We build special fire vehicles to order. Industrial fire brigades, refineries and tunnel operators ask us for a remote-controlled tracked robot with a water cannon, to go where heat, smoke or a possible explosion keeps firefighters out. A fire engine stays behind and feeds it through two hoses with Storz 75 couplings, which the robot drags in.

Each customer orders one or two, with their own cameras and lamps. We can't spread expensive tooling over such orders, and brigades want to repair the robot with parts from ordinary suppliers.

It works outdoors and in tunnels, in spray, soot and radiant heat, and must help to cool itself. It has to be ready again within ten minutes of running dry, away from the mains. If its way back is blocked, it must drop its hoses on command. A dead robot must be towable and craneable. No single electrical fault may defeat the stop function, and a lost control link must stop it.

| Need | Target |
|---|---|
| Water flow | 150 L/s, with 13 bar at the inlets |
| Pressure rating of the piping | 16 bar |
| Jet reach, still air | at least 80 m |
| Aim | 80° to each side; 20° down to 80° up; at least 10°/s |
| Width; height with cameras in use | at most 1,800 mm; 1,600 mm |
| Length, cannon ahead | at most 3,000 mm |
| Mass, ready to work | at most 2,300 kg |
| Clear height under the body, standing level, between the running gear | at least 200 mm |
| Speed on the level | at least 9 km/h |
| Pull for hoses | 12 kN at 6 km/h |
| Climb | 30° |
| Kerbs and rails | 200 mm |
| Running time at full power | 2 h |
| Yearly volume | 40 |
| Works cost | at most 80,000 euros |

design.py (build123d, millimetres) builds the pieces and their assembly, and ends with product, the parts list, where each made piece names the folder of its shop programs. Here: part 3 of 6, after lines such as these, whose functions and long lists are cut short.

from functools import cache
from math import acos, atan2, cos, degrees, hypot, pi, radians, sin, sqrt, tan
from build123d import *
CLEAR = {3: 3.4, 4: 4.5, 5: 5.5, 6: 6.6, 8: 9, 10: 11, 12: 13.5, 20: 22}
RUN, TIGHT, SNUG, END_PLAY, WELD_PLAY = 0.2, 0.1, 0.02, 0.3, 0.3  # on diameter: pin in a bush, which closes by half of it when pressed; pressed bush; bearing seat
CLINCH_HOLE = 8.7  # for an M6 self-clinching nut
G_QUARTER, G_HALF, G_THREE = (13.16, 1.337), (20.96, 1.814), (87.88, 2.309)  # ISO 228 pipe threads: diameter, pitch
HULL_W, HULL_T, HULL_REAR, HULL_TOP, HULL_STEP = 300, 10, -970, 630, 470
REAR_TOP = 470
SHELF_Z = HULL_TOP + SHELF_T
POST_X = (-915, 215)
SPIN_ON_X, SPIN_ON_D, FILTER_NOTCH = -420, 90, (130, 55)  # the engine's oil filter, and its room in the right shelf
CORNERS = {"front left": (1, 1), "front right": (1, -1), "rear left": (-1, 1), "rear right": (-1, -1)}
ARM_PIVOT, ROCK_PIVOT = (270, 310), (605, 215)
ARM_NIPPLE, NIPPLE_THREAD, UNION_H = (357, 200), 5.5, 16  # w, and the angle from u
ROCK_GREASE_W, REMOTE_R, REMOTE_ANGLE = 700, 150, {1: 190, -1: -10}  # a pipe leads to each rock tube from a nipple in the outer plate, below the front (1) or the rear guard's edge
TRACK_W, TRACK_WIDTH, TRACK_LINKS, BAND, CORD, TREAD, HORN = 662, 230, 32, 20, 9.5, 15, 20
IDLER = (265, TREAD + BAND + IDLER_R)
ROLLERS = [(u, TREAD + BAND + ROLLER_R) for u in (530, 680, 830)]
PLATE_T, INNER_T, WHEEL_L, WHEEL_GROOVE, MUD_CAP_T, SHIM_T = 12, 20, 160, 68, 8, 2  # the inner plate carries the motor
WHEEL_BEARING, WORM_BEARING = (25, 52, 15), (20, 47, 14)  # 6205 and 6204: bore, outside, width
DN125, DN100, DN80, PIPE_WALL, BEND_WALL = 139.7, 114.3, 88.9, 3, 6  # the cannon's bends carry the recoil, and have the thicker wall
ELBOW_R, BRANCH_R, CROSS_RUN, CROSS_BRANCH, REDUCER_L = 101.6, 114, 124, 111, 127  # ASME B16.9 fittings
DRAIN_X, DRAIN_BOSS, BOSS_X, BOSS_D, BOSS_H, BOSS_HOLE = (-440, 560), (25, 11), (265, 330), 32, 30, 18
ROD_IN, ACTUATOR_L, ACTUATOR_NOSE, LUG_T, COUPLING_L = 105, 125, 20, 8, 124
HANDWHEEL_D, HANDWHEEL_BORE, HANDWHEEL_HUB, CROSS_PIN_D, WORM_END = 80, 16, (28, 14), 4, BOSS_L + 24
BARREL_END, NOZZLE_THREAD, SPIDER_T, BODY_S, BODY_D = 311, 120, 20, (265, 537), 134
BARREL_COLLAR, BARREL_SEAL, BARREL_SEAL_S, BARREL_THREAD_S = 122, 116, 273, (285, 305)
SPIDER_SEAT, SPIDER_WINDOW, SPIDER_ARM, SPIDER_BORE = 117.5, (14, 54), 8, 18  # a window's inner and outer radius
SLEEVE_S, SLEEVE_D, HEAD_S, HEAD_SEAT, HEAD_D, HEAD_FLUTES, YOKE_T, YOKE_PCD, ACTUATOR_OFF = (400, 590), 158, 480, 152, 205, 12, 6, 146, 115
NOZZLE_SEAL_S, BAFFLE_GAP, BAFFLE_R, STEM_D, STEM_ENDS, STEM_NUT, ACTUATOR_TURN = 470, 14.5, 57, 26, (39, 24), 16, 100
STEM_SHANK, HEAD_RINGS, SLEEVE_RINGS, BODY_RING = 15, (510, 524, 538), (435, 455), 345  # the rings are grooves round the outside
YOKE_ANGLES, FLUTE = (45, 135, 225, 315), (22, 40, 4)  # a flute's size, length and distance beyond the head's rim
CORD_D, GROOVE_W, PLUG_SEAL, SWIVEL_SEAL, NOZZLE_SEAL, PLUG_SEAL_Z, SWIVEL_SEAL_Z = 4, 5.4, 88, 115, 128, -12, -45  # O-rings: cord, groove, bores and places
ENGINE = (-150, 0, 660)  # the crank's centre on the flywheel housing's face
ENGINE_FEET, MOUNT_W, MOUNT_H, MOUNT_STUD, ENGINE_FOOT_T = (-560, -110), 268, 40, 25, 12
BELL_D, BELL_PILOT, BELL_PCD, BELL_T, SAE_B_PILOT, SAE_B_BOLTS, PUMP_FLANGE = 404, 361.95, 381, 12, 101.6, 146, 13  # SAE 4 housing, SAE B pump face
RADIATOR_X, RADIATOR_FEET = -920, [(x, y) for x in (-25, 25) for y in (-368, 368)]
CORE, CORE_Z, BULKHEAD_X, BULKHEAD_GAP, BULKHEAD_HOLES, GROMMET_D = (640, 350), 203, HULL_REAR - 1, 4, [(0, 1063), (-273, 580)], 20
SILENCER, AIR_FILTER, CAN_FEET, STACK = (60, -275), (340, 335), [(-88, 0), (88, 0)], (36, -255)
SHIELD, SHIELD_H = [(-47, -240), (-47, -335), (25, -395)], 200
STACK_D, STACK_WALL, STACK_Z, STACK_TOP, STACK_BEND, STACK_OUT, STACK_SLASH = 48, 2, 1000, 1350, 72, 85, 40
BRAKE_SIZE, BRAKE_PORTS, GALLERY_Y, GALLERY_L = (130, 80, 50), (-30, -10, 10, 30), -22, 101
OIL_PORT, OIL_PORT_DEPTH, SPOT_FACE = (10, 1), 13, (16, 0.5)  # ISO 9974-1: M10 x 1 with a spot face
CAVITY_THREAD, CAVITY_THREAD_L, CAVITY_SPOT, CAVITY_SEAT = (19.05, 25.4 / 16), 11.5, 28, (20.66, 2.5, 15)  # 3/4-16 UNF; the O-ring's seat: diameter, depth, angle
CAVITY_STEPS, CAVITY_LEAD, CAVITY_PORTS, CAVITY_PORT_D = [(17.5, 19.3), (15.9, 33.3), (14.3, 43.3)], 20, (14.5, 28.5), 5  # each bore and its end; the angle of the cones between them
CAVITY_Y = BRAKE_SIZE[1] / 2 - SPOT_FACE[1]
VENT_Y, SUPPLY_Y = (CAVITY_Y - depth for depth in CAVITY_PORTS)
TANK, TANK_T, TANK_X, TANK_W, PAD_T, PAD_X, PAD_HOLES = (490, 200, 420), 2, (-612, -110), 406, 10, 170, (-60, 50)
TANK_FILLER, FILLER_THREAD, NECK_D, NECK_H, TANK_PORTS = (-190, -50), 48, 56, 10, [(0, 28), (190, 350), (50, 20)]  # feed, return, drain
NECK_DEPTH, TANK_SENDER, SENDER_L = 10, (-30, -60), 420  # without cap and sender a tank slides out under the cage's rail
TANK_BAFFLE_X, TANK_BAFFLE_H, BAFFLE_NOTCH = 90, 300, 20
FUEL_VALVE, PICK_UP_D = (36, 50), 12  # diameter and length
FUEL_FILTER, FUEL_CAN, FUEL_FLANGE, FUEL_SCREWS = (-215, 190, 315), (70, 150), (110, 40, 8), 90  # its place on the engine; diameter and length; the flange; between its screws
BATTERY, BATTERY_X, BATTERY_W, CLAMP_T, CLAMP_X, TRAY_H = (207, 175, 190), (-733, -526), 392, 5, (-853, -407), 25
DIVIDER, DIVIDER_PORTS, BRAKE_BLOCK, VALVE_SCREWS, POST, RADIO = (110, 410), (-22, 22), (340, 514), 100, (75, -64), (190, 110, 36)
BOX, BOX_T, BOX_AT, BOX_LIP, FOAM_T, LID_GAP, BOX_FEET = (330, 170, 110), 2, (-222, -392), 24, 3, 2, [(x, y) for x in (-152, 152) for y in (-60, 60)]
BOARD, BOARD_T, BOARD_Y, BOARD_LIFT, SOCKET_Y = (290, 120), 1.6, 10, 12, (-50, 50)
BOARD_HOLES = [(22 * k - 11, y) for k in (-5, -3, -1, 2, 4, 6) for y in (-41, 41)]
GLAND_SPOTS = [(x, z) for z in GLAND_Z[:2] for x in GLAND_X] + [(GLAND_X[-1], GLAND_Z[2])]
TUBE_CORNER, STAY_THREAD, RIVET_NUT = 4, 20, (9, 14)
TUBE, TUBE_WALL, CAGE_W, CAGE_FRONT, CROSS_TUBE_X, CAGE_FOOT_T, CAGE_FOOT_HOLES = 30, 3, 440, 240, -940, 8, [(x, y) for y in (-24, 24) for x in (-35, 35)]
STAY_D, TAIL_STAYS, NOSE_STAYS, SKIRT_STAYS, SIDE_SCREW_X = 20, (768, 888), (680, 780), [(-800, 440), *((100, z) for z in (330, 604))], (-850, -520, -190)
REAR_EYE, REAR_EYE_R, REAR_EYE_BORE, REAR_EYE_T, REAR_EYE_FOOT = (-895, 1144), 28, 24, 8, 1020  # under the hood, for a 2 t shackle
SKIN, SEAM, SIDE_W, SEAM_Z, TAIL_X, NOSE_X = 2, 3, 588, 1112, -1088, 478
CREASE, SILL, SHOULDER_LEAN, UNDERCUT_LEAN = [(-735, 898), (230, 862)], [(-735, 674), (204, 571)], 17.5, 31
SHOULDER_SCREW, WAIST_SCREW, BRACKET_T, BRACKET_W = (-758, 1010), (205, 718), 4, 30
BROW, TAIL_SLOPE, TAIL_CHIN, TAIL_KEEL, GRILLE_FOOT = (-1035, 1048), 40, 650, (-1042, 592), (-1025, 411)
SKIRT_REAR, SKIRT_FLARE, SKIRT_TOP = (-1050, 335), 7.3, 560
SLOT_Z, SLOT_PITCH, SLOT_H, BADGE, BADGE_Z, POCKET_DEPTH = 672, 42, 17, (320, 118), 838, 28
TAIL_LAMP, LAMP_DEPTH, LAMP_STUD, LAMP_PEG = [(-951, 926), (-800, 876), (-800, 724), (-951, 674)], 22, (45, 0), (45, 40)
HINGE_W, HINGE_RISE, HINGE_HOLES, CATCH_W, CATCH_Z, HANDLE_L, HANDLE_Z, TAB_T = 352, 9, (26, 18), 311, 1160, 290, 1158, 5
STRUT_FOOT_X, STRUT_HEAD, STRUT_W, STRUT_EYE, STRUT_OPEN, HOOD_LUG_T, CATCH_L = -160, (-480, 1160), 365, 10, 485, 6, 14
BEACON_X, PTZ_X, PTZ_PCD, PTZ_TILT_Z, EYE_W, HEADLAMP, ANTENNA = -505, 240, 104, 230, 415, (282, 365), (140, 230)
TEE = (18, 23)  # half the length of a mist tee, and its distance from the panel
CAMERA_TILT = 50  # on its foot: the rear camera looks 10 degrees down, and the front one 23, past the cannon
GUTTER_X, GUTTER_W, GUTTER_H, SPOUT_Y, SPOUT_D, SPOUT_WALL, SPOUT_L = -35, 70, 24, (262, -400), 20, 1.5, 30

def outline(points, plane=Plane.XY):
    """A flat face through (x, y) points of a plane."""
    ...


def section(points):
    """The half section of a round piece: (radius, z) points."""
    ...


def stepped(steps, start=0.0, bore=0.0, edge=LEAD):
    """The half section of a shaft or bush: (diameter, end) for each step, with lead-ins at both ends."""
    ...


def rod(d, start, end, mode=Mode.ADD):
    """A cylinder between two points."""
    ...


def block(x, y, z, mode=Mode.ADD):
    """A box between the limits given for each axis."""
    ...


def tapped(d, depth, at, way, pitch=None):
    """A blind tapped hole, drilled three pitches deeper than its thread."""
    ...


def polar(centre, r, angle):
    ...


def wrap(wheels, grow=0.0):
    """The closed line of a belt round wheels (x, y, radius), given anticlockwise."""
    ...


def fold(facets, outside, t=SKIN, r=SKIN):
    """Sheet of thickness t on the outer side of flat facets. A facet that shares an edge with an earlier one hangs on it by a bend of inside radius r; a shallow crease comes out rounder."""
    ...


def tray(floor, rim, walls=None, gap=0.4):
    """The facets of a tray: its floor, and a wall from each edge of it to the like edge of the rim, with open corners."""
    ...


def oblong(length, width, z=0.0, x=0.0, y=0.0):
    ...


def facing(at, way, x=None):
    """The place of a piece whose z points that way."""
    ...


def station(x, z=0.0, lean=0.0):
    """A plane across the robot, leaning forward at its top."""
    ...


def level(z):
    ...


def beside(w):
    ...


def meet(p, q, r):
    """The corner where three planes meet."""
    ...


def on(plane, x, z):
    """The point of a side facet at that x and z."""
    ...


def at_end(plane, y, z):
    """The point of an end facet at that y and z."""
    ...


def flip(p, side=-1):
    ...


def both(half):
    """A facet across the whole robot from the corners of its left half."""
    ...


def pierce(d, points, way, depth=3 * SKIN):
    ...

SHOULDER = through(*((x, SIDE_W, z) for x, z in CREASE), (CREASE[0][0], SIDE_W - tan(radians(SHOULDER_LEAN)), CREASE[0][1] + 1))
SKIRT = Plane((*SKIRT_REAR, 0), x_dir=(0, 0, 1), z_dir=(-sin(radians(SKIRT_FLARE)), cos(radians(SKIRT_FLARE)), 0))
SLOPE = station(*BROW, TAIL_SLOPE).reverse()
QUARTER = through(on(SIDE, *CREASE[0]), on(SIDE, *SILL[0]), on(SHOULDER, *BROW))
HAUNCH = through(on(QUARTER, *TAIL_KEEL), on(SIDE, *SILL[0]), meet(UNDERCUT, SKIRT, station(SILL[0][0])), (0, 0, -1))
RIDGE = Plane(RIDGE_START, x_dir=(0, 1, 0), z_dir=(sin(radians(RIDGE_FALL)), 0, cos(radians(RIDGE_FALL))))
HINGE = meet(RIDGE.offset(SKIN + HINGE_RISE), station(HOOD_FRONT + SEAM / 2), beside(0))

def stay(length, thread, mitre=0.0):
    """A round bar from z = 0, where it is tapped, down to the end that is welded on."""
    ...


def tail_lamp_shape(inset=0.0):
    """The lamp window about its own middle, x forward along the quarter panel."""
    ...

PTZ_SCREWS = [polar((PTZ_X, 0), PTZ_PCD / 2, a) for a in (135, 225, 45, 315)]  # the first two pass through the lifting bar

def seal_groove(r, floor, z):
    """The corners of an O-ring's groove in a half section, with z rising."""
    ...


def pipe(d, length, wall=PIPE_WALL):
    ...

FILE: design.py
@cache
def make_handwheel():
    """For use without power; z = 0 is the end of the worm."""
    (hub, length), rim = HANDWHEEL_HUB, HANDWHEEL_D / 2
    with BuildPart() as disc:
        revolve(section([(0, 0), (HANDWHEEL_BORE / 2, 0), (HANDWHEEL_BORE / 2, -length), (hub / 2, -length), (hub / 2, 0), (rim - 3, 0), (rim, 3), (rim, 9), (rim - 3, 12), (rim - 9, 12), (rim - 12, 6), (0, 6)]), Axis.Z)
        pierce(CROSS_PIN_D + 0.05, [(0, 0, -length / 2)], (0, 1, 0), hub)
    return disc.part


# ---------------------------------------------------------------- barrel and nozzle: z is the distance from the elevation axis, y is up
THREAD_R, BARREL_R, WATERWAY_R = NOZZLE_THREAD / 2, DN100 / 2, DN100 / 2 - PIPE_WALL


def rings(r, places, depth):
    """The corners of grooves round the outside of a half section."""
    return [corner for s in places for corner in seal_groove(r, r - depth, s)]


@cache
def make_barrel():
    """Its collar seals in the nozzle body, behind the M120 x 2 thread; its nose clamps the spider."""
    (start, end), collar, relief = BARREL_THREAD_S, BARREL_COLLAR / 2, THREAD_R - 1.5
    with BuildPart() as barrel:
        revolve(section([(WATERWAY_R, ELBOW_R), (BARREL_R - 0.5, ELBOW_R), (BARREL_R, ELBOW_R + 0.5), (BARREL_R, BODY_S[0]), (collar, BODY_S[0]), *seal_groove(collar, BARREL_SEAL / 2, BARREL_SEAL_S),
                         (collar, start - 4), (relief, start - 4), (relief, start), (THREAD_R, start), (THREAD_R, end - 1.5), (relief, end), (relief, BARREL_END), (WATERWAY_R, BARREL_END)]), Axis.Z)
    return barrel.part


@cache
def make_barrel_lug():
    """Carries the sleeve's actuator on the barrel's far side."""
    with BuildPart() as lug:
        with BuildSketch():
            Polygon((-36, -40), (-20, -ACTUATOR_OFF - 18), (20, -ACTUATOR_OFF - 18), (36, -40), align=None)
            Circle(BARREL_R + 0.15, mode=Mode.SUBTRACT)
            SlotCenterPoint((0, -ACTUATOR_OFF - 20), (0, -ACTUATOR_OFF), 20.4, mode=Mode.SUBTRACT)
        extrude(amount=LUG_T)
    return lug.part


@cache
def make_nozzle_body():
    (rear, front), r, seat, seal = BODY_S, BODY_D / 2, BARREL_END + SPIDER_T, NOZZLE_SEAL_S
    land, step, pilot = BARREL_COLLAR / 2 + 0.1, BARREL_THREAD_S[0] - 3, SPIDER_SEAT / 2
    with BuildPart() as body:
        revolve(section([(land + 1, rear), (r - 2, rear), (r, rear + 2), *rings(r, [BODY_RING], 1.5), *seal_groove(r, NOZZLE_SEAL / 2, seal), (r, front - 4), (r - 1.5, front),
                         (WATERWAY_R + 6, front), (WATERWAY_R, front - 6), (WATERWAY_R, seat), (pilot, seat), (pilot, BARREL_END + 3), (THREAD_R + 0.3, BARREL_END + 1.5),
                         (THREAD_R + 0.3, BARREL_END - 4), (THREAD_R, BARREL_END - 4), (THREAD_R, step + land - THREAD_R), (land, step), (land, rear + 2.5)]), Axis.Z)
    return body.part


def spider_blank():
    with BuildPart() as blank:
        revolve(stepped([(SPIDER_SEAT - 0.1, SPIDER_T)], 0, SPIDER_BORE, 0.5), Axis.Z)
    return blank.part


@cache
def make_spider():
    """Centred in the nozzle body, it holds the baffle's stem in the stream against 6.7 kN."""
    with BuildPart() as spider:
        add(spider_blank())
        with BuildSketch() as windows:
            Circle(SPIDER_WINDOW[1])
            Circle(SPIDER_WINDOW[0], mode=Mode.SUBTRACT)
            with PolarLocations(THREAD_R / 2, 3, 90):
                Rectangle(THREAD_R, SPIDER_ARM, mode=Mode.SUBTRACT)
            fillet(windows.vertices(), 4)
        extrude(amount=SPIDER_T, mode=Mode.SUBTRACT)
    return spider.part


BAFFLE_L = BAFFLE_R - STEM_D / 2
STEM_S = (BARREL_END + SPIDER_T, BODY_S[1] + BAFFLE_GAP - BAFFLE_L)  # the stem's shoulders


@cache
def make_baffle_stem():
    """M16 at both ends; a plain shank centres it in the spider."""
    (rear, front), (nut_end, baffle_end) = STEM_S, STEM_ENDS
    with BuildPart() as bar:
        revolve(stepped([(16, rear - STEM_SHANK - 4), (12.8, rear - STEM_SHANK), (SPIDER_BORE - 0.05, rear), (STEM_D, front), (12.8, front + 4), (16, front + baffle_end)], rear - nut_end, edge=1.5), Axis.Z)
    return bar.part


@cache
def make_baffle():
    """Its cone leaves a ring gap of 3900 mm2 at the body's mouth, and its rim as much in the sleeve. 150 L/s takes 7.4 bar in the gap,
    10 bar at the foot of the cannon, and 13 bar at two inlets."""
    rear, rim, r = STEM_S[1], STEM_S[1] + BAFFLE_L, BAFFLE_R
    with BuildPart() as baffle:
        revolve(section([(0, rear), (STEM_D / 2, rear), (r, rim), (r, rim + 7), (r - 1, rim + 8), (0, rim + 8)]), Axis.Z)
        tapped(16, STEM_ENDS[1] + 4, (0, 0, rear), (0, 0, 1))
    return baffle.part


@cache
def make_sleeve():
    """Run out, its bore leads the sheet of water for 38 and closes it to a jet; run in, its lip stands just behind the sheet, which opens to a fog of 90 degrees."""
    (rear, front), r, seat, bore = SLEEVE_S, SLEEVE_D / 2, HEAD_SEAT / 2, BODY_D / 2 + 0.1
    with BuildPart() as sleeve:
        revolve(section([(bore + 1.5, rear), (r - 1, rear), (r, rear + 1), *rings(r, SLEEVE_RINGS, 1.5), (r, HEAD_S), (seat, HEAD_S), (seat, front - 3),
                         (seat - 1, front - 2), (bore + 5, front - 2), (bore, front - 8), (bore, rear + 4)]), Axis.Z)
        for a in YOKE_ANGLES:
            tapped(5, 12, (*polar((0, 0), YOKE_PCD / 2, a), rear), (0, 0, 1))
    return sleeve.part


HEAD_FRONT = SLEEVE_S[1] + 4


@cache
def make_nozzle_head():
    """The fluted bumper, pressed on the sleeve's knurl."""
    front, bore, r = HEAD_FRONT, (HEAD_SEAT - TIGHT) / 2, HEAD_D / 2
    with BuildPart() as head:
        revolve(section([(bore + 1, HEAD_S), (r - 14, HEAD_S), (r - 4, HEAD_S + 22), *rings(r - 4, HEAD_RINGS, 3), (r - 4, front - 44), (r, front - 40),
                         (r, front - 8), (r - 8, front), (bore + 8, front), (bore, front - 8), (bore, HEAD_S + 1)]), Axis.Z)
        with Locations((0, 0, front)), PolarLocations(r + FLUTE[2], HEAD_FLUTES, 180 / HEAD_FLUTES):
            Cylinder(FLUTE[0] / 2, 2 * FLUTE[1], mode=Mode.SUBTRACT)
    return head.part


@cache
def make_yoke():
    with BuildPart() as yoke:
        with BuildSketch():
            add(Face(wrap([(0, 0, SLEEVE_D / 2 + 3), (0, -ACTUATOR_OFF, 14)])))
            Circle(BODY_D / 2 + 0.5, mode=Mode.SUBTRACT)
            with Locations([polar((0, 0), YOKE_PCD / 2, a) for a in YOKE_ANGLES]):
                Circle(CLEAR[5] / 2, mode=Mode.SUBTRACT)
            with Locations((0, -ACTUATOR_OFF)):
                Circle(CLEAR[8] / 2, mode=Mode.SUBTRACT)
        extrude(amount=YOKE_T)
    return yoke.part


# ---------------------------------------------------------------- machinery
ENGINE_FOOT_Z = SHELF_Z + MOUNT_H - ENGINE[2]
BELL_SCREWS = [polar((0, 0), BELL_PCD / 2, 15 + 30 * k) for k in range(12)]
FILTER_SCREWS = [Vector(FUEL_FILTER) + (k * FUEL_SCREWS / 2, 0, 0) for k in (1, -1)]

@cache
def make_engine():
    """Four-cylinder diesel, about the crank's centre on the flywheel housing's face."""
    with BuildPart() as engine:
        rod(BELL_D, (0, 0, 0), (-90, 0, 0))
        block((-600, -90), (-150, 150), (-110, 260))
        block((-570, -130), (-125, 125), (-235, -110))  # sump
        block((-590, -100), (-120, 120), (260, 370))  # head
        block((-570, -120), (-80, 80), (370, 445))  # rocker cover
        block((-635, -600), (-140, 170), (-90, 220))  # timing case
        block((-540, -150), (120, 190), (285, 345))  # intake manifold
        block((-520, -170), (-190, -120), (280, 340))  # exhaust manifold
        block((-480, -260), (150, 225), (90, 230))  # injection pump, with its lift pump
        block((-540, -480), (155, 220), (130, 210))  # electronic governor
        block((-240, -110), (150, 180), (100, 230))  # its control unit, with the start and glow relays
        rod(60, (-170, -160, 310), (-110, -160, 310))  # exhaust outlet
        rod(70, (-150, 155, 315), (-100, 155, 315))  # air inlet
        rod(125, (-660, -185, 200), (-480, -185, 200))  # alternator
        rod(100, (-90, -185, 110), (-320, -185, 110))  # starter
        rod(SPIN_ON_D, (SPIN_ON_X, -150, 20), (SPIN_ON_X, -230, 20))  # oil filter
        rod(150, (-635, 0, 0), (-662, 0, 0))  # crank pulley
        rod(110, (-600, 0, 178), (-700, 0, 178))  # water pump and fan hub
        for k in range(7):
            add(Pos(-688, 0, 178) * Rot(360 / 7 * k, 0, 0) * Pos(0, 0, 112) * Rot(0, 0, 22) * Solid.make_box(4, 64, 130, Plane((-2, -32, -65))))
        for x in ENGINE_FEET:
            block((x - 30, x + 30), (-MOUNT_W - 28, MOUNT_W + 28), (ENGINE_FOOT_Z, ENGINE_FOOT_Z + ENGINE_FOOT_T))
            pierce(CLEAR[12], [(x, k * MOUNT_W, ENGINE_FOOT_Z) for k in (1, -1)], (0, 0, 1), 2 * ENGINE_FOOT_T)
        rod(BELL_PILOT, (0, 0, 0), (-45, 0, 0), Mode.SUBTRACT)
        for y, z in BELL_SCREWS:
            tapped(10, 20, (0, y, z), (-1, 0, 0))
        for k in range(4):
            tapped(10, 20, (-45, *polar((0, 0), 120, 45 + 90 * k)), (-1, 0, 0))
        for at in FILTER_SCREWS:
            tapped(8, 16, at, (0, -1, 0))
    return engine.part


@cache
def make_coupling():
    """A flange coupling on the flywheel, splined for the pump's shaft."""
    with BuildPart() as coupling:
        revolve(stepped([(290, 10), (80, 42)], 0, 25.4), Axis.Z)
        with PolarLocations(120, 4, 45):
            Cylinder(CLEAR[10] / 2, 30, mode=Mode.SUBTRACT)
    return coupling.part


@cache
def make_engine_mount():
    with BuildPart() as mount:
        revolve(section([(0, -MOUNT_STUD), (6, -MOUNT_STUD), (6, 0), (30, 0), (30, 4), (26, 12), (26, MOUNT_H - 12), (30, MOUNT_H - 4), (30, MOUNT_H), (0, MOUNT_H)]), Axis.Z)
        tapped(12, 16, (0, 0, MOUNT_H), (0, 0, -1))
    return mount.part


@cache
def make_pump_plate():
    """Centres in the SAE 4 flywheel housing and takes the SAE B two-bolt pump face."""
    with BuildPart() as plate:
        with BuildSketch():
            Circle(BELL_D / 2 + 6)
            Circle((SAE_B_PILOT + 0.05) / 2, mode=Mode.SUBTRACT)
            with Locations(BELL_SCREWS):
                Circle(CLEAR[10] / 2, mode=Mode.SUBTRACT)
            with GridLocations(SAE_B_BOLTS, 1, 2, 1):
                Circle(6, mode=Mode.SUBTRACT)
        extrude(amount=BELL_T)
        add(Pos(0, 0, -4) * ring(BELL_PILOT - 24, BELL_PILOT - 0.05, 4))
    return plate.part


@cache
def make_pump():
    """Tandem variable pump with its charge pump; z = 0 is the SAE B face, y is up."""
    with BuildPart() as pump:
        extrude(Face(wrap([(SAE_B_BOLTS / 2, 0, 16), (0, 0, 62)])).fuse(Face(wrap([(0, 0, 62), (-SAE_B_BOLTS / 2, 0, 16)]))), PUMP_FLANGE, dir=(0, 0, 1))
        revolve(stepped([(25.4, -9), (SAE_B_PILOT, 0), (110, 400)], -50), Axis.Z)
        for z in (40, 225):
            block((-58, 58), (-85, 85), (z, z + 170))
            block((-45, 45), (85, 125), (z + 30, z + 120))  # proportional control
            rod(42, (-58, 105, z + 75), (58, 105, z + 75))
            rod(19, (0, 85, z + 145), (0, 100, z + 145))  # bypass valve, for towing
        block((-50, 50), (-55, 55), (400, 480))
        with GridLocations(SAE_B_BOLTS, 1, 2, 1):
            Cylinder(CLEAR[12] / 2, 30, mode=Mode.SUBTRACT)
    return pump.part


@cache
def make_radiator():
    """Water and oil cooler side by side, with the fan's shroud, and a lip that meets the bulkhead; it stands on z = 0."""
    with BuildPart() as radiator:
        block((-40, 40), (-340, 340), (6, 400))
        block((-42, 42), (-385, 385), (0, 6))
        block((40, 95), (-215, 215), (6, 400))
        rod(380, (40, 0, 200), (95, 0, 200), Mode.SUBTRACT)
        with Locations((-40, 0, 200)), GridLocations(1, 24, 1, 26):
            Box(8, 12, 330, mode=Mode.SUBTRACT)
        with BuildSketch(Plane.YZ.offset(-40)), Locations((0, CORE_Z)):
            Rectangle(CORE[0] + 24, CORE[1] + 24)
            Rectangle(*CORE, mode=Mode.SUBTRACT)
        extrude(amount=BULKHEAD_X + 0.5 - RADIATOR_X + 40)
        rod(48, (0, 120, 400), (0, 120, 422))
        pierce(CLEAR[8], [(x, y, 3) for x, y in RADIATOR_FEET], (0, 0, 1))
    return radiator.part


def canister(d, height):
    """A round housing on a foot with two screw holes."""
    with BuildPart() as can:
        extrude(Face(wrap([(*CAN_FEET[0], 14), (*CAN_FEET[1], 14)])), 6, dir=(0, 0, 1))
        revolve(section([(0, 0), (d / 2 - 8, 0), (d / 2, 8), (d / 2, height - 12), (d / 2 - 12, height), (0, height)]), Axis.Z)
        pierce(CLEAR[8], [(x, y, 3) for x, y in CAN_FEET], (0, 0, 1))
    return can.part


@cache
def make_air_filter():
    return canister(150, 255)


@cache
def make_heat_shield():
    """Stands on the shelf between the silencer and the control box."""
    with BuildPart() as shield:
        fold([[(*a, 0), (*b, 0), (*b, SHIELD_H), (*a, SHIELD_H)] for a, b in zip(SHIELD, SHIELD[1:])], (-1, 0, 0))
    return shield.part


@cache
def make_silencer():
    x, y, top = STACK[0] - SILENCER[0], STACK[1] - SILENCER[1], STACK_Z - SHELF_Z
    with BuildPart() as silencer:
        add(canister(150, top + 20))
        rod(STACK_D + 6, (x, y, top - 60), (x, y, top + 50))
        rod(STACK_D + 0.1, (x, y, top), (x, y, top + 50), Mode.SUBTRACT)
    return silencer.part


@cache
def make_exhaust_clamp():
    """A stepped band over the silencer's stub (z below 0) and the stack."""
    r, stub = STACK_D / 2, STACK_D / 2 + 3
    with BuildPart() as band:
        revolve(section([(stub, -16), (stub + 1.5, -16), (stub + 1.5, 1.5), (r + 1.5, 1.5), (r + 1.5, 18), (r, 18), (r, 0), (stub, 0)]), Axis.Z)
        block((stub + 0.5, stub + 16), (-8, 8), (-14, 14))
    return band.part


STACK_MOUTH = Plane(Location((STACK_BEND + STACK_OUT - 1 - STACK_D / 2 * tan(radians(STACK_SLASH)), 0, STACK_TOP - STACK_Z), (0, 90 + STACK_SLASH, 0)))


@cache
def make_exhaust_stack():
    """Its mouth is cut on a slant, so that the upper lip keeps rain and spray out."""
    height = STACK_TOP - STACK_Z
    with BuildPart() as stack:
        with BuildLine(Plane.XZ) as line:
            FilletPolyline((0, 0), (0, height), (STACK_BEND + STACK_OUT, height), radius=STACK_BEND)
        with BuildSketch():
            Circle(STACK_D / 2)
            Circle(STACK_D / 2 - STACK_WALL, mode=Mode.SUBTRACT)
        sweep(path=line.wire())
        rod(2 * STACK_D, STACK_MOUTH.origin, STACK_MOUTH.offset(STACK_D).origin, Mode.SUBTRACT)
    return stack.part


def tank_side(k):
    """The inside of the tank's long wall on the +y (1) or the -y side; the inside of its floor is at z = TANK_T."""
    return [(x, k * TANK[1] / 2, z) for x, z, _ in oblong(TANK[0], TANK[2] - TANK_T, y=(TANK[2] + TANK_T) / 2)]


@cache
def make_tank_shell():
    """Outer wall, floor and top."""
    with BuildPart() as shell:
        fold(tray(tank_side(1), tank_side(-1), (0, 2), 0), (0, 1, 0), TANK_T, TANK_T)
        pierce(NECK_D + WELD_PLAY, [(*TANK_FILLER, TANK[2])], (0, 0, 1))
        pierce(BOSS_HOLE, [(*TANK_SENDER, TANK[2])], (0, 0, 1))
    return shell.part


@cache
def make_tank_front():
    """Inner wall and ends."""
    with BuildPart() as front:
        fold(tray(tank_side(-1), tank_side(1), (1, 3), 0), (0, -1, 0), TANK_T, TANK_T)
        pierce(18, [(x, -TANK[1] / 2, z) for x, z in TANK_PORTS], (0, 1, 0))
    return front.part


@cache
def make_tank_baffle():
    """Two of them make a cell round the feed, which fills through their cut corners and doesn't empty in a jolt."""
    with BuildPart() as baffle:
        with BuildSketch() as shape:
            Rectangle(TANK[1] - WELD_PLAY, TANK_BAFFLE_H, align=(Align.MAX, Align.MIN))
            chamfer(shape.vertices().group_by(Axis.Y)[0], BAFFLE_NOTCH)
        extrude(amount=TANK_T / 2, both=True)
    return baffle.part


@cache
def make_fuel_valve():
    """Open only while the engine is switched to run. Its tube draws from the middle of the tank's floor, which 5 L cover on a slope of 30 degrees and 7 L on one of 42."""
    with BuildPart() as shut_off:
        revolve(stepped([(PICK_UP_D, -14), (G_HALF[0], 0), FUEL_VALVE], -BOSS_H - TANK_T - TANK[1] / 2), Axis.Z)
    return shut_off.part


@cache
def make_level_sender():
    with BuildPart() as sender:
        revolve(stepped([(10, -10), (G_QUARTER[0], 0), (26, 22)], -SENDER_L), Axis.Z)
    return sender.part


@cache
def make_fuel_filter():
    """Its flange lies on the engine at y = 0; the element and its water bowl, with a tap, hang under the head."""
    (d, length), (width, height, t) = FUEL_CAN, FUEL_FLANGE
    with BuildPart() as separator:
        block((-width / 2, width / 2), (0, t), (-height / 2, height / 2))
        block((-20, 20), (t, d / 2), (-height / 2, height / 2))
        for size, foot in ((d, -length + 40), (d - 14, -length), (14, -length - 14)):
            rod(size, (0, t + d / 2 + 1, height / 2), (0, t + d / 2 + 1, foot))
        pierce(CLEAR[8], [(k * FUEL_SCREWS / 2, 0, 0) for k in (1, -1)], (0, 1, 0), t)
    return separator.part


@cache
def make_tank_pad():
    with BuildPart() as pad:
        with BuildSketch():
            RectangleRounded(40, 170, 6)
            with Locations([(0, y) for y in PAD_HOLES]):
                Circle(4, mode=Mode.SUBTRACT)
        extrude(amount=PAD_T)
    return pad.part


@cache
def make_filler_neck():
    with BuildPart() as neck:
        revolve(stepped([(NECK_D, 0), (NECK_D + 6, NECK_H)], -NECK_DEPTH, FILLER_THREAD), Axis.Z)
    return neck.part


@cache
def make_filler_cap():
    with BuildPart() as cap:
        revolve(stepped([(5, -18), (FILLER_THREAD, 0), (66, 14)], -300), Axis.Z)
    return cap.part


@cache
def make_battery():
    length, width, height = BATTERY
    with BuildPart() as battery:
        Box(length, width, height - 18, align=(Align.CENTER, Align.CENTER, Align.MIN))
        block((-length / 2, length / 2), (-40, width / 2), (height - 18, height))
        for k in (1, -1):
            rod(18, (k * POST[0], POST[1], height - 18), (k * POST[0], POST[1], height))
    return battery.part


@cache
def make_battery_tray():
    """The inside of its floor is at z = SKIN."""
    length, width = BATTERY_X[1] - BATTERY_X[0] + BATTERY[0] + 2 * SKIN, BATTERY[1] + 2 * SKIN
    with BuildPart() as pan:
        fold(tray(oblong(length, width, SKIN), oblong(length, width, TRAY_H)), (0, 0, -1))
    return pan.part


@cache
def make_battery_clamp():
    with BuildPart() as bar:
        with BuildSketch():
            SlotCenterToCenter(CLAMP_X[1] - CLAMP_X[0], 30)
            with GridLocations(CLAMP_X[1] - CLAMP_X[0], 1, 2, 1):
                Circle(CLEAR[8] / 2, mode=Mode.SUBTRACT)
        extrude(amount=CLAMP_T)
    return bar.part


@cache
def make_flow_divider():
    with BuildPart() as valve:
        Box(130, 100, 50, align=(Align.CENTER, Align.CENTER, Align.MIN))
        with Locations([(x, 30, 50) for x in DIVIDER_PORTS]):
            Cylinder(16, 24)
        with GridLocations(VALVE_SCREWS, 1, 2, 1):
            Cylinder(CLEAR[8] / 2, 100, mode=Mode.SUBTRACT)
    return valve.part


def brake_ports():
    """The mouths of the block's ports by the way they are drilled: gallery and vent, supply, and the four outlets."""
    end, side, middle = (size / 2 for size in BRAKE_SIZE)
    return {(1, 0, 0): [(-end, y, middle) for y in (GALLERY_Y, VENT_Y)], (0, 0, -1): [(0, SUPPLY_Y, 2 * middle)], (0, 1, 0): [(x, -side, middle) for x in BRAKE_PORTS]}


def cavity_wall():
    """The cavity's corners as (radius, depth): the O-ring's seat, the thread's core, and two lands behind their lead-in cones. Each seal passes the cross holes in a wider bore than its own."""
    mouth, deep, angle = CAVITY_SEAT
    foot, core = mouth / 2 - deep * tan(radians(angle)), CAVITY_STEPS[0][0] / 2
    wall = [(mouth / 2, 0), (foot, deep), (core, deep + foot - core)]
    for (wide, end), (narrow, _) in zip(CAVITY_STEPS, CAVITY_STEPS[1:]):
        wall += [(wide / 2, end - (wide - narrow) / 2 / tan(radians(CAVITY_LEAD))), (narrow / 2, end)]
    return [*wall, (CAVITY_STEPS[-1][0] / 2, CAVITY_STEPS[-1][1])]


@cache
def make_brake_block():
    """The cartridge's nose opens on a gallery with four outlets. Switched on, it joins them to the supply port in the front; off, to the vent in the end. z = 0 lies on the hull, y is up."""
    end, side, middle = (size / 2 for size in BRAKE_SIZE)
    with BuildPart() as manifold:
        Box(*BRAKE_SIZE, align=(Align.CENTER, Align.CENTER, Align.MIN))
        with GridLocations(VALVE_SCREWS, 1, 2, 1):
            Cylinder(CLEAR[8] / 2, 100, mode=Mode.SUBTRACT)
        rod(8, (-end, GALLERY_Y, middle), (GALLERY_L - end, GALLERY_Y, middle), Mode.SUBTRACT)
        for way, mouths in brake_ports().items():
            for mouth in mouths:
                tapped(OIL_PORT[0], OIL_PORT_DEPTH, mouth, way, OIL_PORT[1])
            pierce(SPOT_FACE[0], mouths, way, SPOT_FACE[1])
        cavity = Plane((0, CAVITY_Y, middle), x_dir=(1, 0, 0), z_dir=(0, 0, -1))
        spot = [(0, -SPOT_FACE[1]), (CAVITY_SPOT / 2, -SPOT_FACE[1]), (CAVITY_SPOT / 2, 0)]
        revolve(outline([*spot, *cavity_wall(), (0, CAVITY_STEPS[-1][1])], cavity), Axis(cavity.origin, cavity.y_dir), mode=Mode.SUBTRACT)
        for d, y in ((CAVITY_THREAD[0], CAVITY_Y - CAVITY_THREAD_L), (6, GALLERY_Y)):
            rod(d, cavity.origin, (0, y, middle), Mode.SUBTRACT)
        for mouth in ((0, SUPPLY_Y, 2 * middle), (-end, VENT_Y, middle)):
            rod(CAVITY_PORT_D, mouth, (0, mouth[1], middle), Mode.SUBTRACT)
    return manifold.part


@cache
def make_brake_valve():
    """Two lands, thread, hexagon and coil; without its seals."""
    _, (middle, _), (nose, length) = CAVITY_STEPS
    with BuildPart() as cartridge:
        revolve(stepped([(nose - 0.1, CAVITY_PORT_D / 2 - CAVITY_PORTS[1]), (middle - 0.1, 1 - CAVITY_THREAD_L), (CAVITY_THREAD[0], 0), (22, 10), (40, 65)], 2 - length), Axis.Z)
        hexagon(22.2, 0, 8)
    return cartridge.part


@cache
def valve(thread, length, body, height):
    """A round valve, sensor, nipple or aerial that screws in by its own thread."""
    with BuildPart() as part:
        revolve(stepped([(thread, 0), (body, height)], -length), Axis.Z)
    return part.part


@cache
def make_oil_filter():
    with BuildPart() as head:
        Box(130, 70, 50, align=(Align.CENTER, Align.CENTER, Align.MIN))
        rod(66, (0, 0, 50), (0, 0, 150))
        with GridLocations(VALVE_SCREWS, 1, 2, 1):
            Cylinder(CLEAR[8] / 2, 100, mode=Mode.SUBTRACT)
    return head.part


LID_SCREWS = [(x, k * (BOX[1] / 2 + BOX_LIP / 2 + 2)) for x in (-120, 120) for k in (1, -1)]


@cache
def make_control_box():
    """The inside of its floor is at z = BOX_T; the glands are in the wall toward -y. Floor, long walls and lips are one fold."""
    floor, rim = oblong(*BOX[:2], BOX_T), oblong(*BOX[:2], BOX[2])
    half = BOX[0] / 2
    lips = [[(x, k * y, BOX[2]) for x, y in ((-half, BOX[1] / 2), (half, BOX[1] / 2), (half, BOX[1] / 2 + BOX_LIP + 4), (-half, BOX[1] / 2 + BOX_LIP + 4))] for k in (1, -1)]
    with BuildPart() as box:
        fold([*tray(floor, rim, (0, 2), 0), *lips], (0, 0, -1), BOX_T, BOX_T)
        pierce(CLEAR[6], [(x, y, BOX_T) for x, y in BOX_FEET], (0, 0, 1))
        pierce(4.2, [(x, BOARD_Y + y, BOX_T) for x, y in BOARD_HOLES], (0, 0, 1))
        pierce(12.2, [(x, -BOX[1] / 2, z) for x, z in GLAND_SPOTS], (0, 1, 0))
        pierce(CLINCH_HOLE, [(x, y, BOX[2]) for x, y in LID_SCREWS], (0, 0, 1))
    return box.part


@cache
def make_box_end():
    """Seal welded over each end of the control box."""
    with BuildPart() as end:
        with BuildSketch():
            Rectangle(BOX[1] + 5 * BOX_T, BOX[2], align=(Align.CENTER, Align.MIN))
        extrude(amount=BOX_T)
    return end.part


RADIO_SCREWS = [(x, 0) for x in (-80, 80)]


@cache
def make_box_lid():
    with BuildPart() as lid:
        with BuildSketch():
            RectangleRounded(BOX[0] + 8, BOX[1] + 2 * BOX_LIP + 8, 5)
            with Locations(LID_SCREWS + RADIO_SCREWS):
                Circle(CLEAR[6] / 2, mode=Mode.SUBTRACT)
        extrude(amount=BOX_T)
    return lid.part


@cache
def make_box_gasket():
    """Closed-cell foam; the spacers in its holes stop the lid when it is squeezed by a third."""
    with BuildPart() as gasket:
        with BuildSketch():
            RectangleRounded(BOX[0] + 8, BOX[1] + 2 * BOX_LIP + 8, 5)
            RectangleRounded(BOX[0] - 8, BOX[1] - 4, 3, mode=Mode.SUBTRACT)
            with Locations(LID_SCREWS):
                Circle(6.25, mode=Mode.SUBTRACT)
        extrude(amount=FOAM_T)
    return gasket.part


@cache
def make_controller_board():
    with BuildPart() as board:
        with BuildSketch():
            Rectangle(*BOARD)
            with Locations(BOARD_HOLES):
                Circle(1.6, mode=Mode.SUBTRACT)
        extrude(amount=BOARD_T)
    return board.part


@cache
def make_radio():
    """Radio receiver and video transmitter; it hangs under the lid, which cools it."""
    with BuildPart() as radio:
        Box(*RADIO, align=(Align.CENTER, Align.CENTER, Align.MAX))
        for x, y in RADIO_SCREWS:
            tapped(6, 12, (x, y, 0), (0, 0, -1))
    return radio.part


# ---------------------------------------------------------------- cage
def square_tube(start, end):
    with BuildPart() as tube:
        with BuildSketch(Plane.YZ.offset(start)):
            RectangleRounded(TUBE, TUBE, TUBE_CORNER)
            RectangleRounded(TUBE - 2 * TUBE_WALL, TUBE - 2 * TUBE_WALL, TUBE_CORNER - TUBE_WALL, mode=Mode.SUBTRACT)
        extrude(amount=end - start)
    return tube.part


RAIL_Z = SEAM_Z - TUBE / 2
CAGE_REAR = at_end(SLOPE, 0, RAIL_Z).X


@cache
def make_cage_rail():
    with BuildPart() as rail:
        add(square_tube(CAGE_REAR - TUBE, CAGE_FRONT))
        split(bisect_by=station(CAGE_REAR, 0, TAIL_SLOPE))
        for x in SIDE_SCREW_X:
            rod(RIVET_NUT[0], (x, 0, 0), (x, 0, TUBE), Mode.SUBTRACT)
    return rail.part


@cache
def make_cage_post():
    return square_tube(0, SEAM_Z - TUBE - SHELF_Z - CAGE_FOOT_T)


@cache
def make_cross_tube():
    return square_tube(TUBE / 2 - CAGE_W, CAGE_W - TUBE / 2)


@cache
def make_lifting_bar():
    with BuildPart() as bar:
        Box(50, 2 * CAGE_W + TUBE - 6, TUBE)
        with Locations((0, EYE_W), (0, -EYE_W)):
            Hole(10)
        with Locations([(x - POST_X[1], y) for x, y in PTZ_SCREWS[:2]]):
            Hole(CLEAR[6] / 2)
    return bar.part


@cache
def make_lifting_lug():
    """Welded on the inner face of a rear post and its rail; with the hood open a sling rises straight from it. Drawn in (x, z)."""
    (x, z), r = REAR_EYE, REAR_EYE_R
    with BuildPart() as lug:
        with BuildSketch():
            Polygon((x - r, REAR_EYE_FOOT), (POST_X[0] + TUBE / 2 - 6, REAR_EYE_FOOT), (x + r, SEAM_Z - TUBE), (x + r, z), (x - r, z), align=None)
            with Locations(REAR_EYE):
                Circle(r)
                Circle(REAR_EYE_BORE / 2, mode=Mode.SUBTRACT)
        extrude(amount=REAR_EYE_T / 2, both=True)
    return lug.part


@cache
def make_cage_foot():
    with BuildPart() as foot:
        with BuildSketch():
            RectangleRounded(96, 72, 5)
            with Locations(CAGE_FOOT_HOLES):
                Circle(CLEAR[8] / 2, mode=Mode.SUBTRACT)
        extrude(amount=CAGE_FOOT_T)
    return foot.part


@cache
def make_tail_stay():
    return stay(POST_X[0] - TUBE / 2 - TAIL_X - POCKET_DEPTH - SKIN, 6)


@cache
def make_nose_stay():
    return stay(NOSE_X - POST_X[1] - TUBE / 2, 6)


@cache
def make_side_stay():
    return stay(SIDE_W - CAGE_W - TUBE / 2, 6)


@cache
def make_shoulder_bracket():
    """From the rail to the side panel's shoulder; drawn about its screw, with y up the panel."""
    lean, half = radians(SHOULDER_LEAN), BRACKET_W / 2
    rise, reach = (RAIL_Z - SHOULDER_SCREW[1]) / cos(lean), on(SHOULDER, SHOULDER_SCREW[0], RAIL_Z).Y - CAGE_W - TUBE / 2 - 0.2
    line = [(-half, 0), (rise, 0), (rise + reach * sin(lean), -reach * cos(lean))]
    with BuildPart() as bracket:
        fold([[(-half, *a), (half, *a), (half, *b), (-half, *b)] for a, b in zip(line, line[1:])], (0, 0, -1), BRACKET_T, BRACKET_T)
        pierce(6, [(0, 0, 0)], (0, 0, 1))
    return bracket.part


@cache
def make_bulkhead():
    """Closes the shell round the radiator, so that its hot air leaves by the tail and can't return to the fan. Drawn in (y, z)."""
    skirt, haunch, quarter, shoulder = (facet.offset(-BULKHEAD_GAP) for facet in (SKIRT, HAUNCH, QUARTER, SHOULDER))
    lamp = beside(on(QUARTER, TAIL_LAMP[0][0], 0).Y - LAMP_DEPTH - SKIN - BULKHEAD_GAP)
    edges = [level(REAR_TOP), beside(HULL_W), level(REAR_TOP + 20), skirt, level(SKIRT_TOP + BULKHEAD_GAP), haunch, quarter,
             level(TAIL_LAMP[3][1] - 2 * BULKHEAD_GAP), lamp, level(TAIL_LAMP[0][1] + 2 * BULKHEAD_GAP), quarter, shoulder, level(SEAM_Z - BULKHEAD_GAP)]
    with BuildPart() as plate:
        with BuildSketch():
            Polygon(*((p.Y, p.Z) for p in both([meet(a, b, station(BULKHEAD_X)) for a, b in zip(edges, edges[1:])])), align=None)
            with Locations((0, SHELF_Z + CORE_Z)):
                RectangleRounded(*CORE, 10, mode=Mode.SUBTRACT)
            with Locations((CAGE_W, RAIL_Z), (-CAGE_W, RAIL_Z)):
                Rectangle(TUBE + WELD_PLAY, TUBE + WELD_PLAY, mode=Mode.SUBTRACT)
            for d, places in ((STAY_D + WELD_PLAY, [(y, z) for y in (-CAGE_W, CAGE_W) for z in TAIL_STAYS]), (GROMMET_D, BULKHEAD_HOLES)):
                with Locations(places):
                    Circle(d / 2, mode=Mode.SUBTRACT)
        extrude(amount=-SKIN)
    return plate.part


@cache
def make_cable_grommet():
    with BuildPart() as grommet:
        revolve(stepped([(GROMMET_D + 2, -SKIN), (GROMMET_D, 0), (GROMMET_D + 6, 2)], -SKIN - 3, 10), Axis.Z)
    return grommet.part


@cache
def make_gutter():
    """Under the hood's front edge, from rail to rail; two hoses take its water out below the hull. The inside of its floor is at z = 0."""
    length = 2 * CAGE_W - TUBE
    with BuildPart() as gutter:
        fold(tray(oblong(GUTTER_W, length), oblong(GUTTER_W, length, GUTTER_H), (1, 3), 0), (0, 0, -1))
        pierce(SPOUT_D + WELD_PLAY, [(0, y, 0) for y in SPOUT_Y], (0, 0, 1))
    return gutter.part


@cache
def make_gutter_spout():
    return pipe(SPOUT_D, SPOUT_L, SPOUT_WALL)


@cache
def make_catch_tab():
    """Welded behind the brow, below the catch at the origin: the hood lies on it, and the catch's cam turns in behind it."""
    with BuildPart() as tab:
        with BuildSketch():
            with Locations((0, -61)):
                RectangleRounded(50, 82, 8)
        extrude(amount=-TAB_T)
    return tab.part


@cache
def make_strut_boss():
    return stay(CAGE_W - TUBE / 2 - STRUT_W - STRUT_EYE / 2, 6)


@cache
def make_hood_lug():
    """Hangs from the hood's ridge; drawn in (x, z) about the strut's pivot."""
    x, z = STRUT_HEAD
    top = [(dx, meet(RIDGE, station(x + dx), beside(0)).Z - z) for dx in (50, -50)]
    with BuildPart() as lug:
        with BuildSketch() as shape:
            Polygon((-14, -14), (14, -14), *top, align=None)
            fillet([v for v in shape.vertices() if v.Y < 0], 8)
            Circle(3, mode=Mode.SUBTRACT)
        extrude(amount=HOOD_LUG_T / 2, both=True)
    return lug.part


def strut_eye(neck):
    """About its pin, which lies along y."""
    half = STRUT_EYE / 2 - 0.2
    rod(16, (0, -half, 0), (0, half, 0))
    rod(8, (0, 0, 0), (0, 0, neck))
    pierce(8.1, [(0, 0, 0)], (0, 1, 0))


@cache
def make_strut_rod():
    with BuildPart() as ram:
        strut_eye(240)
        rod(15, (0, 0, 240), (0, 0, 250))
    return ram.part


@cache
def make_strut_tube():
    mouth = 240 - STRUT_OPEN
    with BuildPart() as tube:
        strut_eye(-32)
        revolve(section([(0, -32), (0, -45), (7.55, -45), (7.55, mouth), (4.05, mouth), (4.05, mouth - 15), (9.5, mouth - 15), (9.5, -32)]), Axis.Z)
    return tube.part


# ---------------------------------------------------------------- bought fittings on the shell; z = 0 is the face that each stands on
def stud(d, length):
    """A hollow threaded stem for a nut behind the panel."""
    rod(d, (0, 0, 0), (0, 0, -length))


@cache
def make_beacon():
    with BuildPart() as beacon:
        with BuildSketch(Plane.XZ) as profile:
            Polygon((0, 0), (44, 0), (44, 88), (42, 90), (42, 186), (0, 186), align=None)
            fillet([v for v in profile.vertices() if v.X > 1 and v.Y > 180], 34)
        revolve(axis=Axis.Z)
        rod(90, (0, 0, 78), (0, 0, 84))
        stud(16, 16)
    return beacon.part


@cache
def make_headlamp():
    with BuildPart() as lamp:
        with BuildSketch(Plane((35, 0, 82), x_dir=(1, 0, 0), z_dir=(0, -1, 0))):
            with BuildLine():
                back = RadiusArc((-55, 0), (13, 68), 68)
                Polyline(back @ 1, (42, 68), (42, 60), (38, 60), (44, 0), back @ 0)
            make_face()
        revolve(axis=Axis((0, 0, 82), (1, 0, 0)))
        block((-16, 34), (-16, 16), (0, 34))
        stud(12, 16)
    return lamp.part


@cache
def make_deck_lamp():
    with BuildPart() as lamp:
        block((-35, 35), (-52, 52), (6, 54))
        fillet(lamp.edges().filter_by(Axis.X), 8)
        with Locations((-35, 0, 30)), GridLocations(1, 12, 1, 7):
            Box(14, 5, 50, mode=Mode.SUBTRACT)
        block((-16, 16), (-16, 16), (0, 6))
        stud(12, 18)
    return lamp.part


@cache
def make_tail_lamp():
    """A C-shaped LED lamp, open toward the rear; a peg beside its stud keeps it from turning."""
    (rear, top), (front, high), *_ = tail_lamp_shape(5)
    half = [(rear + 22, top - 8), (front, high), (front, 0)], [(front - 52, 0), (front - 52, high - 34), (rear + 22, top - 66)]
    with BuildPart() as lamp:
        extrude(outline([*half[0][:2], *((x, -y) for x, y in half[0][1::-1]), *((x, -y) for x, y in half[1][:0:-1]), *half[1][1:]]), 18, dir=(0, 0, 1))
        for inset in (14, 36):  # two rows of lenses
            half_row = [(rear + 34, top - 12 - 1.1 * inset), (front - inset, high - 0.7 * inset)]
            row = Wire.make_polygon([*half_row, *((x, -y) for x, y in half_row[::-1])], close=False)
            count = round(row.length / 24)
            with Locations([row.position_at(k / count) + (0, 0, 18) for k in range(count + 1)]):
                Cylinder(6, 3)
        rod(12, (*LAMP_STUD, 0), (*LAMP_STUD, -14))
        rod(6, (*LAMP_PEG, 0), (*LAMP_PEG, -5))
    return lamp.part


@cache
def make_camera():
    """Its foot tilts it toward -y, down the panel."""
    head = Plane(Location((0, 0, 38), (CAMERA_TILT, 0, 0)))
    with BuildPart() as camera:
        with BuildSketch(head):
            RectangleRounded(46, 46, 8)
        extrude(amount=20, both=True)
        rod(30, head.origin, head.offset(32).origin)
        revolve(stepped([(16, 0), (36, 4), (24, 30)], -16), Axis.Z)
    return camera.part


@cache
def make_mist_nozzle():
    with BuildPart() as nozzle:
        with BuildSketch():
            RegularPolygon(8.5, 6, major_radius=False)
        extrude(amount=7)
        revolve(stepped([(G_QUARTER[0], 7), (11, 22)], -14, 2, 0.4), Axis.Z)
    return nozzle.part


@cache
def make_mist_tee():
    """Screws on a nozzle's stem behind the panel; the tubes push into its ends."""
    with BuildPart() as tee:
        hexagon(19, 0, 8)
        rod(17, (0, 0, 0), (0, 0, TEE[1]))
        rod(16, (-TEE[0], 0, TEE[1]), (TEE[0], 0, TEE[1]))
        rod(G_QUARTER[0], (0, 0, 0), (0, 0, 13), Mode.SUBTRACT)
    return tee.part


@cache
def make_stop_button():
    with BuildPart() as button:
        revolve(stepped([(22, 0), (30, 16), (40, 32)], -34), Axis.Z)
    return button.part


@cache
def make_panel_unit():
    """The square face of the service socket and of the battery isolator."""
    with BuildPart() as unit:
        Box(66, 66, 8, align=(Align.CENTER, Align.CENTER, Align.MIN))
        fillet(unit.edges().filter_by(Axis.Z), 6)
        revolve(stepped([(22, 0), (50, 30)], -34), Axis.Z)
        block((-20, 20), (-5, 5), (30, 38))
        with Locations((0, 0, 8)), GridLocations(50, 50, 2, 2):  # the screws of its face
            Cylinder(3.5, 4)
    return unit.part


@cache
def make_eye_bolt():
    """DIN 580 M20."""
    with BuildPart() as eye:
        revolve(stepped([(20, 0), (40, 12)], -30), Axis.Z)
        with Locations((0, 0, 36)):
            Torus(28, 8, rotation=(90, 0, 0))
    return eye.part


@cache
def make_handle():
    with BuildPart() as handle:
        with BuildLine(Plane.XZ) as line:
            FilletPolyline((-HANDLE_L / 2, 0), (-HANDLE_L / 2, 38), (HANDLE_L / 2, 38), (HANDLE_L / 2, 0), radius=20)
        with BuildSketch():
            with Locations((-HANDLE_L / 2, 0)):
                Circle(7)
        sweep(path=line.wire())
        for k in (1, -1):
            tapped(6, 12, (k * HANDLE_L / 2, 0, 0), (0, 0, 1))
    return handle.part


@cache
def make_catch_housing():
    with BuildPart() as housing:
        revolve(stepped([(22, 0), (30, 4)], -CATCH_L, 12.1, 0.5), Axis.Z)
    return housing.part


@cache
def make_catch_wing():
    with BuildPart() as wing:
        revolve(stepped([(12, 4.05), (16, 16)], -CATCH_L - 0.1, edge=0.5), Axis.Z)
        block((-3, 3), (-20, 20), (5, 24))
        block((-4, 4), (-4, 4), (-CATCH_L - 4, -CATCH_L))
        tapped(6, 12, (0, 0, -CATCH_L - 4), (0, 0, 1))
    return wing.part


@cache
def make_catch_cam():
    face = -CATCH_L - 0.1
    with BuildPart() as cam:
        block((-9, 9), (-46, 9), (face - 4, face))
        block((-9, 9), (-46, -28), (face, -SKIN - TAB_T))
        block((-4.05, 4.05), (-4.05, 4.05), (face - 4, face), Mode.SUBTRACT)
    return cam.part


def hinge_leaf(way):
    """About the hinge pin, which lies along y; the roof's leaf (way 1) has the pin and the outer knuckles."""
    with BuildPart() as leaf:
        block(sorted((way * 3, way * 36)), (-30, 30), (-HINGE_RISE, 3 - HINGE_RISE))
        for a, b in ([(-30, -12.2), (12.2, 30)] if way > 0 else [(-12, 12)]):
            rod(14, (0, a, 0), (0, b, 0))
            block(sorted((0, way * 10)), (a, b), (1 - HINGE_RISE, 0))
        for a, b in ([(-12.2, 12.2)] if way > 0 else [(-30, -12), (12, 30)]):
            rod(15, (0, a, 0), (0, b, 0), Mode.SUBTRACT)
        rod(*((6, (0, -30, 0), (0, 30, 0)) if way > 0 else (6.1, (0, -12, 0), (0, 12, 0), Mode.SUBTRACT)))
        pierce(CLEAR[6], [(way * HINGE_HOLES[0], k * HINGE_HOLES[1], -HINGE_RISE) for k in (1, -1)], (0, 0, 1))
    return leaf.part


@cache
def make_ptz_base():
    with BuildPart() as base:
        revolve(section([(0, 0), (64, 0), (64, 12), (44, 12), (44, 90), (20, 90), (20, 130), (0, 130)]), Axis.Z)
        with PolarLocations(PTZ_PCD / 2, 4, 45):
            Cylinder(3, 30, mode=Mode.SUBTRACT)
    return base.part


@cache
def make_ptz_head():
    with BuildPart() as head:
        block((-62, 62), (-70, 70), (150, 296))
        fillet(head.edges().filter_by(Axis.Y), 22)
        rod(116, (0, 0, 90), (0, 0, 160))
        rod(40.1, (0, 0, 90), (0, 0, 130), Mode.SUBTRACT)
        rod(40.1, (0, -70, PTZ_TILT_Z), (0, 70, PTZ_TILT_Z), Mode.SUBTRACT)
    return head.part

@cache
def make_ptz_cameras():
    """The daylight and the thermal camera with their sunshields, on the tilt shaft."""
    with BuildPart() as cameras:
        rod(40, (0, -90, 0), (0, 90, 0))
        for k in (1, -1):
            rod(64, (0, k * 70.1, 0), (0, k * 100, 0))
            with BuildSketch(Plane.YZ.offset(-55)):
                with Locations((k * 135, 0)):
                    RectangleRounded(92, 88, 30)
            extrude(amount=215)
            with BuildSketch(Plane.YZ.offset(-65)):
                with Locations((k * 135, 4)):
                    RectangleRounded(100, 88, 33)
                    Rectangle(100, 88, align=(Align.CENTER, Align.MAX), mode=Mode.SUBTRACT)
                with Locations((k * 135, 0)):
                    RectangleRounded(90, 86, 30, mode=Mode.SUBTRACT)
            extrude(amount=265)
            rod(56, (156, k * 135, 0), (161, k * 135, 0), Mode.SUBTRACT)
    return cameras.part


# ---------------------------------------------------------------- standard parts
SOCKET_HEAD = {3: 5.5, 5: 8.5, 6: 10, 8: 13, 10: 16, 12: 18}
ACROSS_FLATS = {6: 10, 8: 13, 10: 16, 12: 18, 16: 24}


def shank(d, length):
    revolve(section([(0, -length), (d / 2 - 0.6, -length), (d / 2, 0.6 - length), (d / 2, 0), (0, 0)]), Axis.Z)


def hexagon(across_flats, start, end, mode=Mode.ADD):
    extrude(outline([polar((0, 0), across_flats / 2 / cos(pi / 6), 60 * k) for k in range(6)], level(start)), end - start, dir=(0, 0, 1), mode=mode)


@cache
def cap_screw(d, length):
    with BuildPart() as screw:
        shank(d, length)
        rod(SOCKET_HEAD[d], (0, 0, 0), (0, 0, d))
        hexagon(round(0.8 * d), 0.45 * d, d, Mode.SUBTRACT)
    return screw.part


@cache
def button_screw(d, length):
    with BuildPart() as screw:
        shank(d, length)
        revolve(section([(0, 0), (0.875 * d, 0), (0.875 * d, 0.08 * d), (0.7 * d, 0.36 * d), (0.38 * d, 0.55 * d), (0, 0.55 * d)]), Axis.Z)
        hexagon(round(0.6 * d), 0.22 * d, d, Mode.SUBTRACT)
    return screw.part


@cache
def countersunk_screw(d, length):
    with BuildPart() as screw:
        shank(d, length)
        revolve(section([(0, -0.62 * d), (d / 2, -0.62 * d), (1.12 * d, 0), (0, 0)]), Axis.Z)
        hexagon(round(0.66 * d), -0.4 * d, 0, Mode.SUBTRACT)
    return screw.part


@cache
def hex_bolt(d, length, flange=0):
    with BuildPart() as bolt:
        shank(d, length)
        hexagon(ACROSS_FLATS[d], 0, 0.64 * d + 2.5 * bool(flange))
        if flange:
            rod(flange, (0, 0, 0), (0, 0, 2.5))
    return bolt.part


@cache
def studding(d, length):
    with BuildPart() as bar:
        shank(d, length)
    return bar.part


@cache
def set_screw(d, length):
    with BuildPart() as screw:
        shank(d, length)
        hexagon(d / 2, -0.5 * d, 0, Mode.SUBTRACT)
    return screw.part


@cache
def shoulder_screw():
    """ISO 7379, 8 x 10 with M6; z = 0 is its shoulder."""
    with BuildPart() as screw:
        revolve(stepped([(6, 0), (8, STRUT_EYE), (13, STRUT_EYE + 5.5)], -11, edge=0.5), Axis.Z)
        hexagon(4, STRUT_EYE + 2, STRUT_EYE + 6, Mode.SUBTRACT)
    return screw.part


@cache
def nut(d, across_flats, height):
    with BuildPart() as part:
        hexagon(across_flats, 0, height)
        rod(d, (0, 0, 0), (0, 0, height), Mode.SUBTRACT)
    return part.part


@cache
def lock_nut(d):
    """With a nylon insert."""
    body, height = {8: (6.8, 9.2), 12: (10.8, 14.4)}[d]
    with BuildPart() as part:
        add(nut(d, ACROSS_FLATS[d], body))
        add(Pos(0, 0, body) * ring(d, 0.9 * ACROSS_FLATS[d], height - body))
    return part.part


@cache
def ring(bore, outside, height):
    with BuildPart() as part:
        revolve(section([(bore / 2, 0), (outside / 2, 0), (outside / 2, height), (bore / 2, height)]), Axis.Z)
    return part.part


@cache
def bearing_ring(size, outer):
    """The inner or the outer ring of a bearing (bore, outside, width)."""
    bore, outside, width = size
    between = bore + 0.32 * (outside - bore) if bore < 100 else (bore + outside) / 2
    with BuildPart() as part:
        revolve(stepped([(outside if outer else between, width)], 0, between + 0.1 if outer else bore, 0.6), Axis.Z)
    return part.part


@cache
def o_ring(bore, cord):
    with BuildPart() as part:
        Torus((bore + cord) / 2, cord / 2)
    return part.part


@cache
def clinch_nut():
    with BuildPart() as part:
        revolve(section([(3, -0.9), (CLINCH_HOLE / 2, -0.9), (CLINCH_HOLE / 2, 0), (5.5, 0), (5.5, 4), (3, 4)]), Axis.Z)
    return part.part


@cache
def gland():
    with BuildPart() as part:
        revolve(section([(0, -8), (6, -8), (6, 5.5), (8.4, 5.5), (8.4, 16), (6, 22), (0, 22)]), Axis.Z)
        hexagon(15, 0, 3.5)
        rod(6.6, (0, 0, -8), (0, 0, 22), Mode.SUBTRACT)
    return part.part


@cache
def dowel(d, length):
    with BuildPart() as pin:
        revolve(stepped([(d, length)], edge=0.6), Axis.Z)
    return pin.part


# ---------------------------------------------------------------- where the pieces lie
UP, DOWN, AHEAD, BACK, LEFT, RIGHT = (0, 0, 1), (0, 0, -1), (1, 0, 0), (-1, 0, 0), (0, 1, 0), (0, -1, 0)
SIDES = (1, -1)
WHEELS = [IDLER, *ROLLERS]
BEARING_SEAT = WHEEL_L / 2 - WHEEL_BEARING[2]


def upright(*ws):
    """For each corner, the places of plates that are drawn in (u, z)."""
    return [facing((0, sy * w, 0), (0, -sx, 0), (sx, 0, 0)) for sx, sy in CORNERS.values() for w in ws]


def outward(points, *spots):
    """For each corner and each (u, z), the places of round pieces: a spot is (w, 1) if z points outward and (w, -1) if inward."""
    return [facing((sx * u, sy * w, z), (0, way * sy, 0), (-way * sy, 0, 0)) for sx, sy in CORNERS.values() for u, z in points for w, way in spots]


def lengthwise(*points):
    """For each corner and each (u, w, z), the places of pieces whose z points to that end of the robot."""
    return [facing((sx * u, sy * w, z), (sx, 0, 0), UP) for sx, sy in CORNERS.values() for u, w, z in points]


def paired(offset):
    """The spots of two pieces back to back about the track's middle."""
    return (TRACK_W - offset, -1), (TRACK_W + offset, 1)


def each(places, *offsets):
    return [at * Location(*o) if isinstance(o[0], tuple) else at * Pos(*o) for at in places for o in offsets]


def on_sides(plane, points, out=SKIN):
    """The places of fittings on a side facet, left then right, that far outside its inner face."""
    x = plane.z_dir.cross(Vector(UP))
    return [facing(flip(on(plane, *p) + plane.z_dir * out, k), flip(plane.z_dir, k), flip(x, k)) for k in SIDES for p in points]


def on_end(plane, points):
    """The places of fittings on the outside of an end facet, at (y, z)."""
    return [facing(at_end(plane, *p) + plane.z_dir * SKIN, plane.z_dir, RIGHT if plane.z_dir.X < 0 else LEFT) for p in points]


def behind(places, t=SKIN):
    """The places of nuts behind a panel."""
    return [at * Location((0, 0, -t), (180, 0, 0)) for at in places]


def pivot_tubes(centre, angles):
    """For each corner, the place of a bush tube with its grease hole at the angle given for that end of the robot."""
    return [facing((sx * centre[0], 0, centre[1]), (0, sy, 0), (sx * cos(radians(angles[sx])), 0, sin(radians(angles[sx])))) for sx, sy in CORNERS.values()]


def strut_angle(length):
    """The angle at the hood's hinge between the two ends of a gas strut."""
    a, b = (hypot(x - HINGE.X, z - HINGE.Z) for x, z in (STRUT_FOOT, STRUT_HEAD))
    return degrees(acos((a * a + b * b - length * length) / (2 * a * b)))


ARM_TUBES, ROCK_TUBES = pivot_tubes(ARM_PIVOT, dict.fromkeys(SIDES, ARM_NIPPLE[1])), pivot_tubes(ROCK_PIVOT, REMOTE_ANGLE)
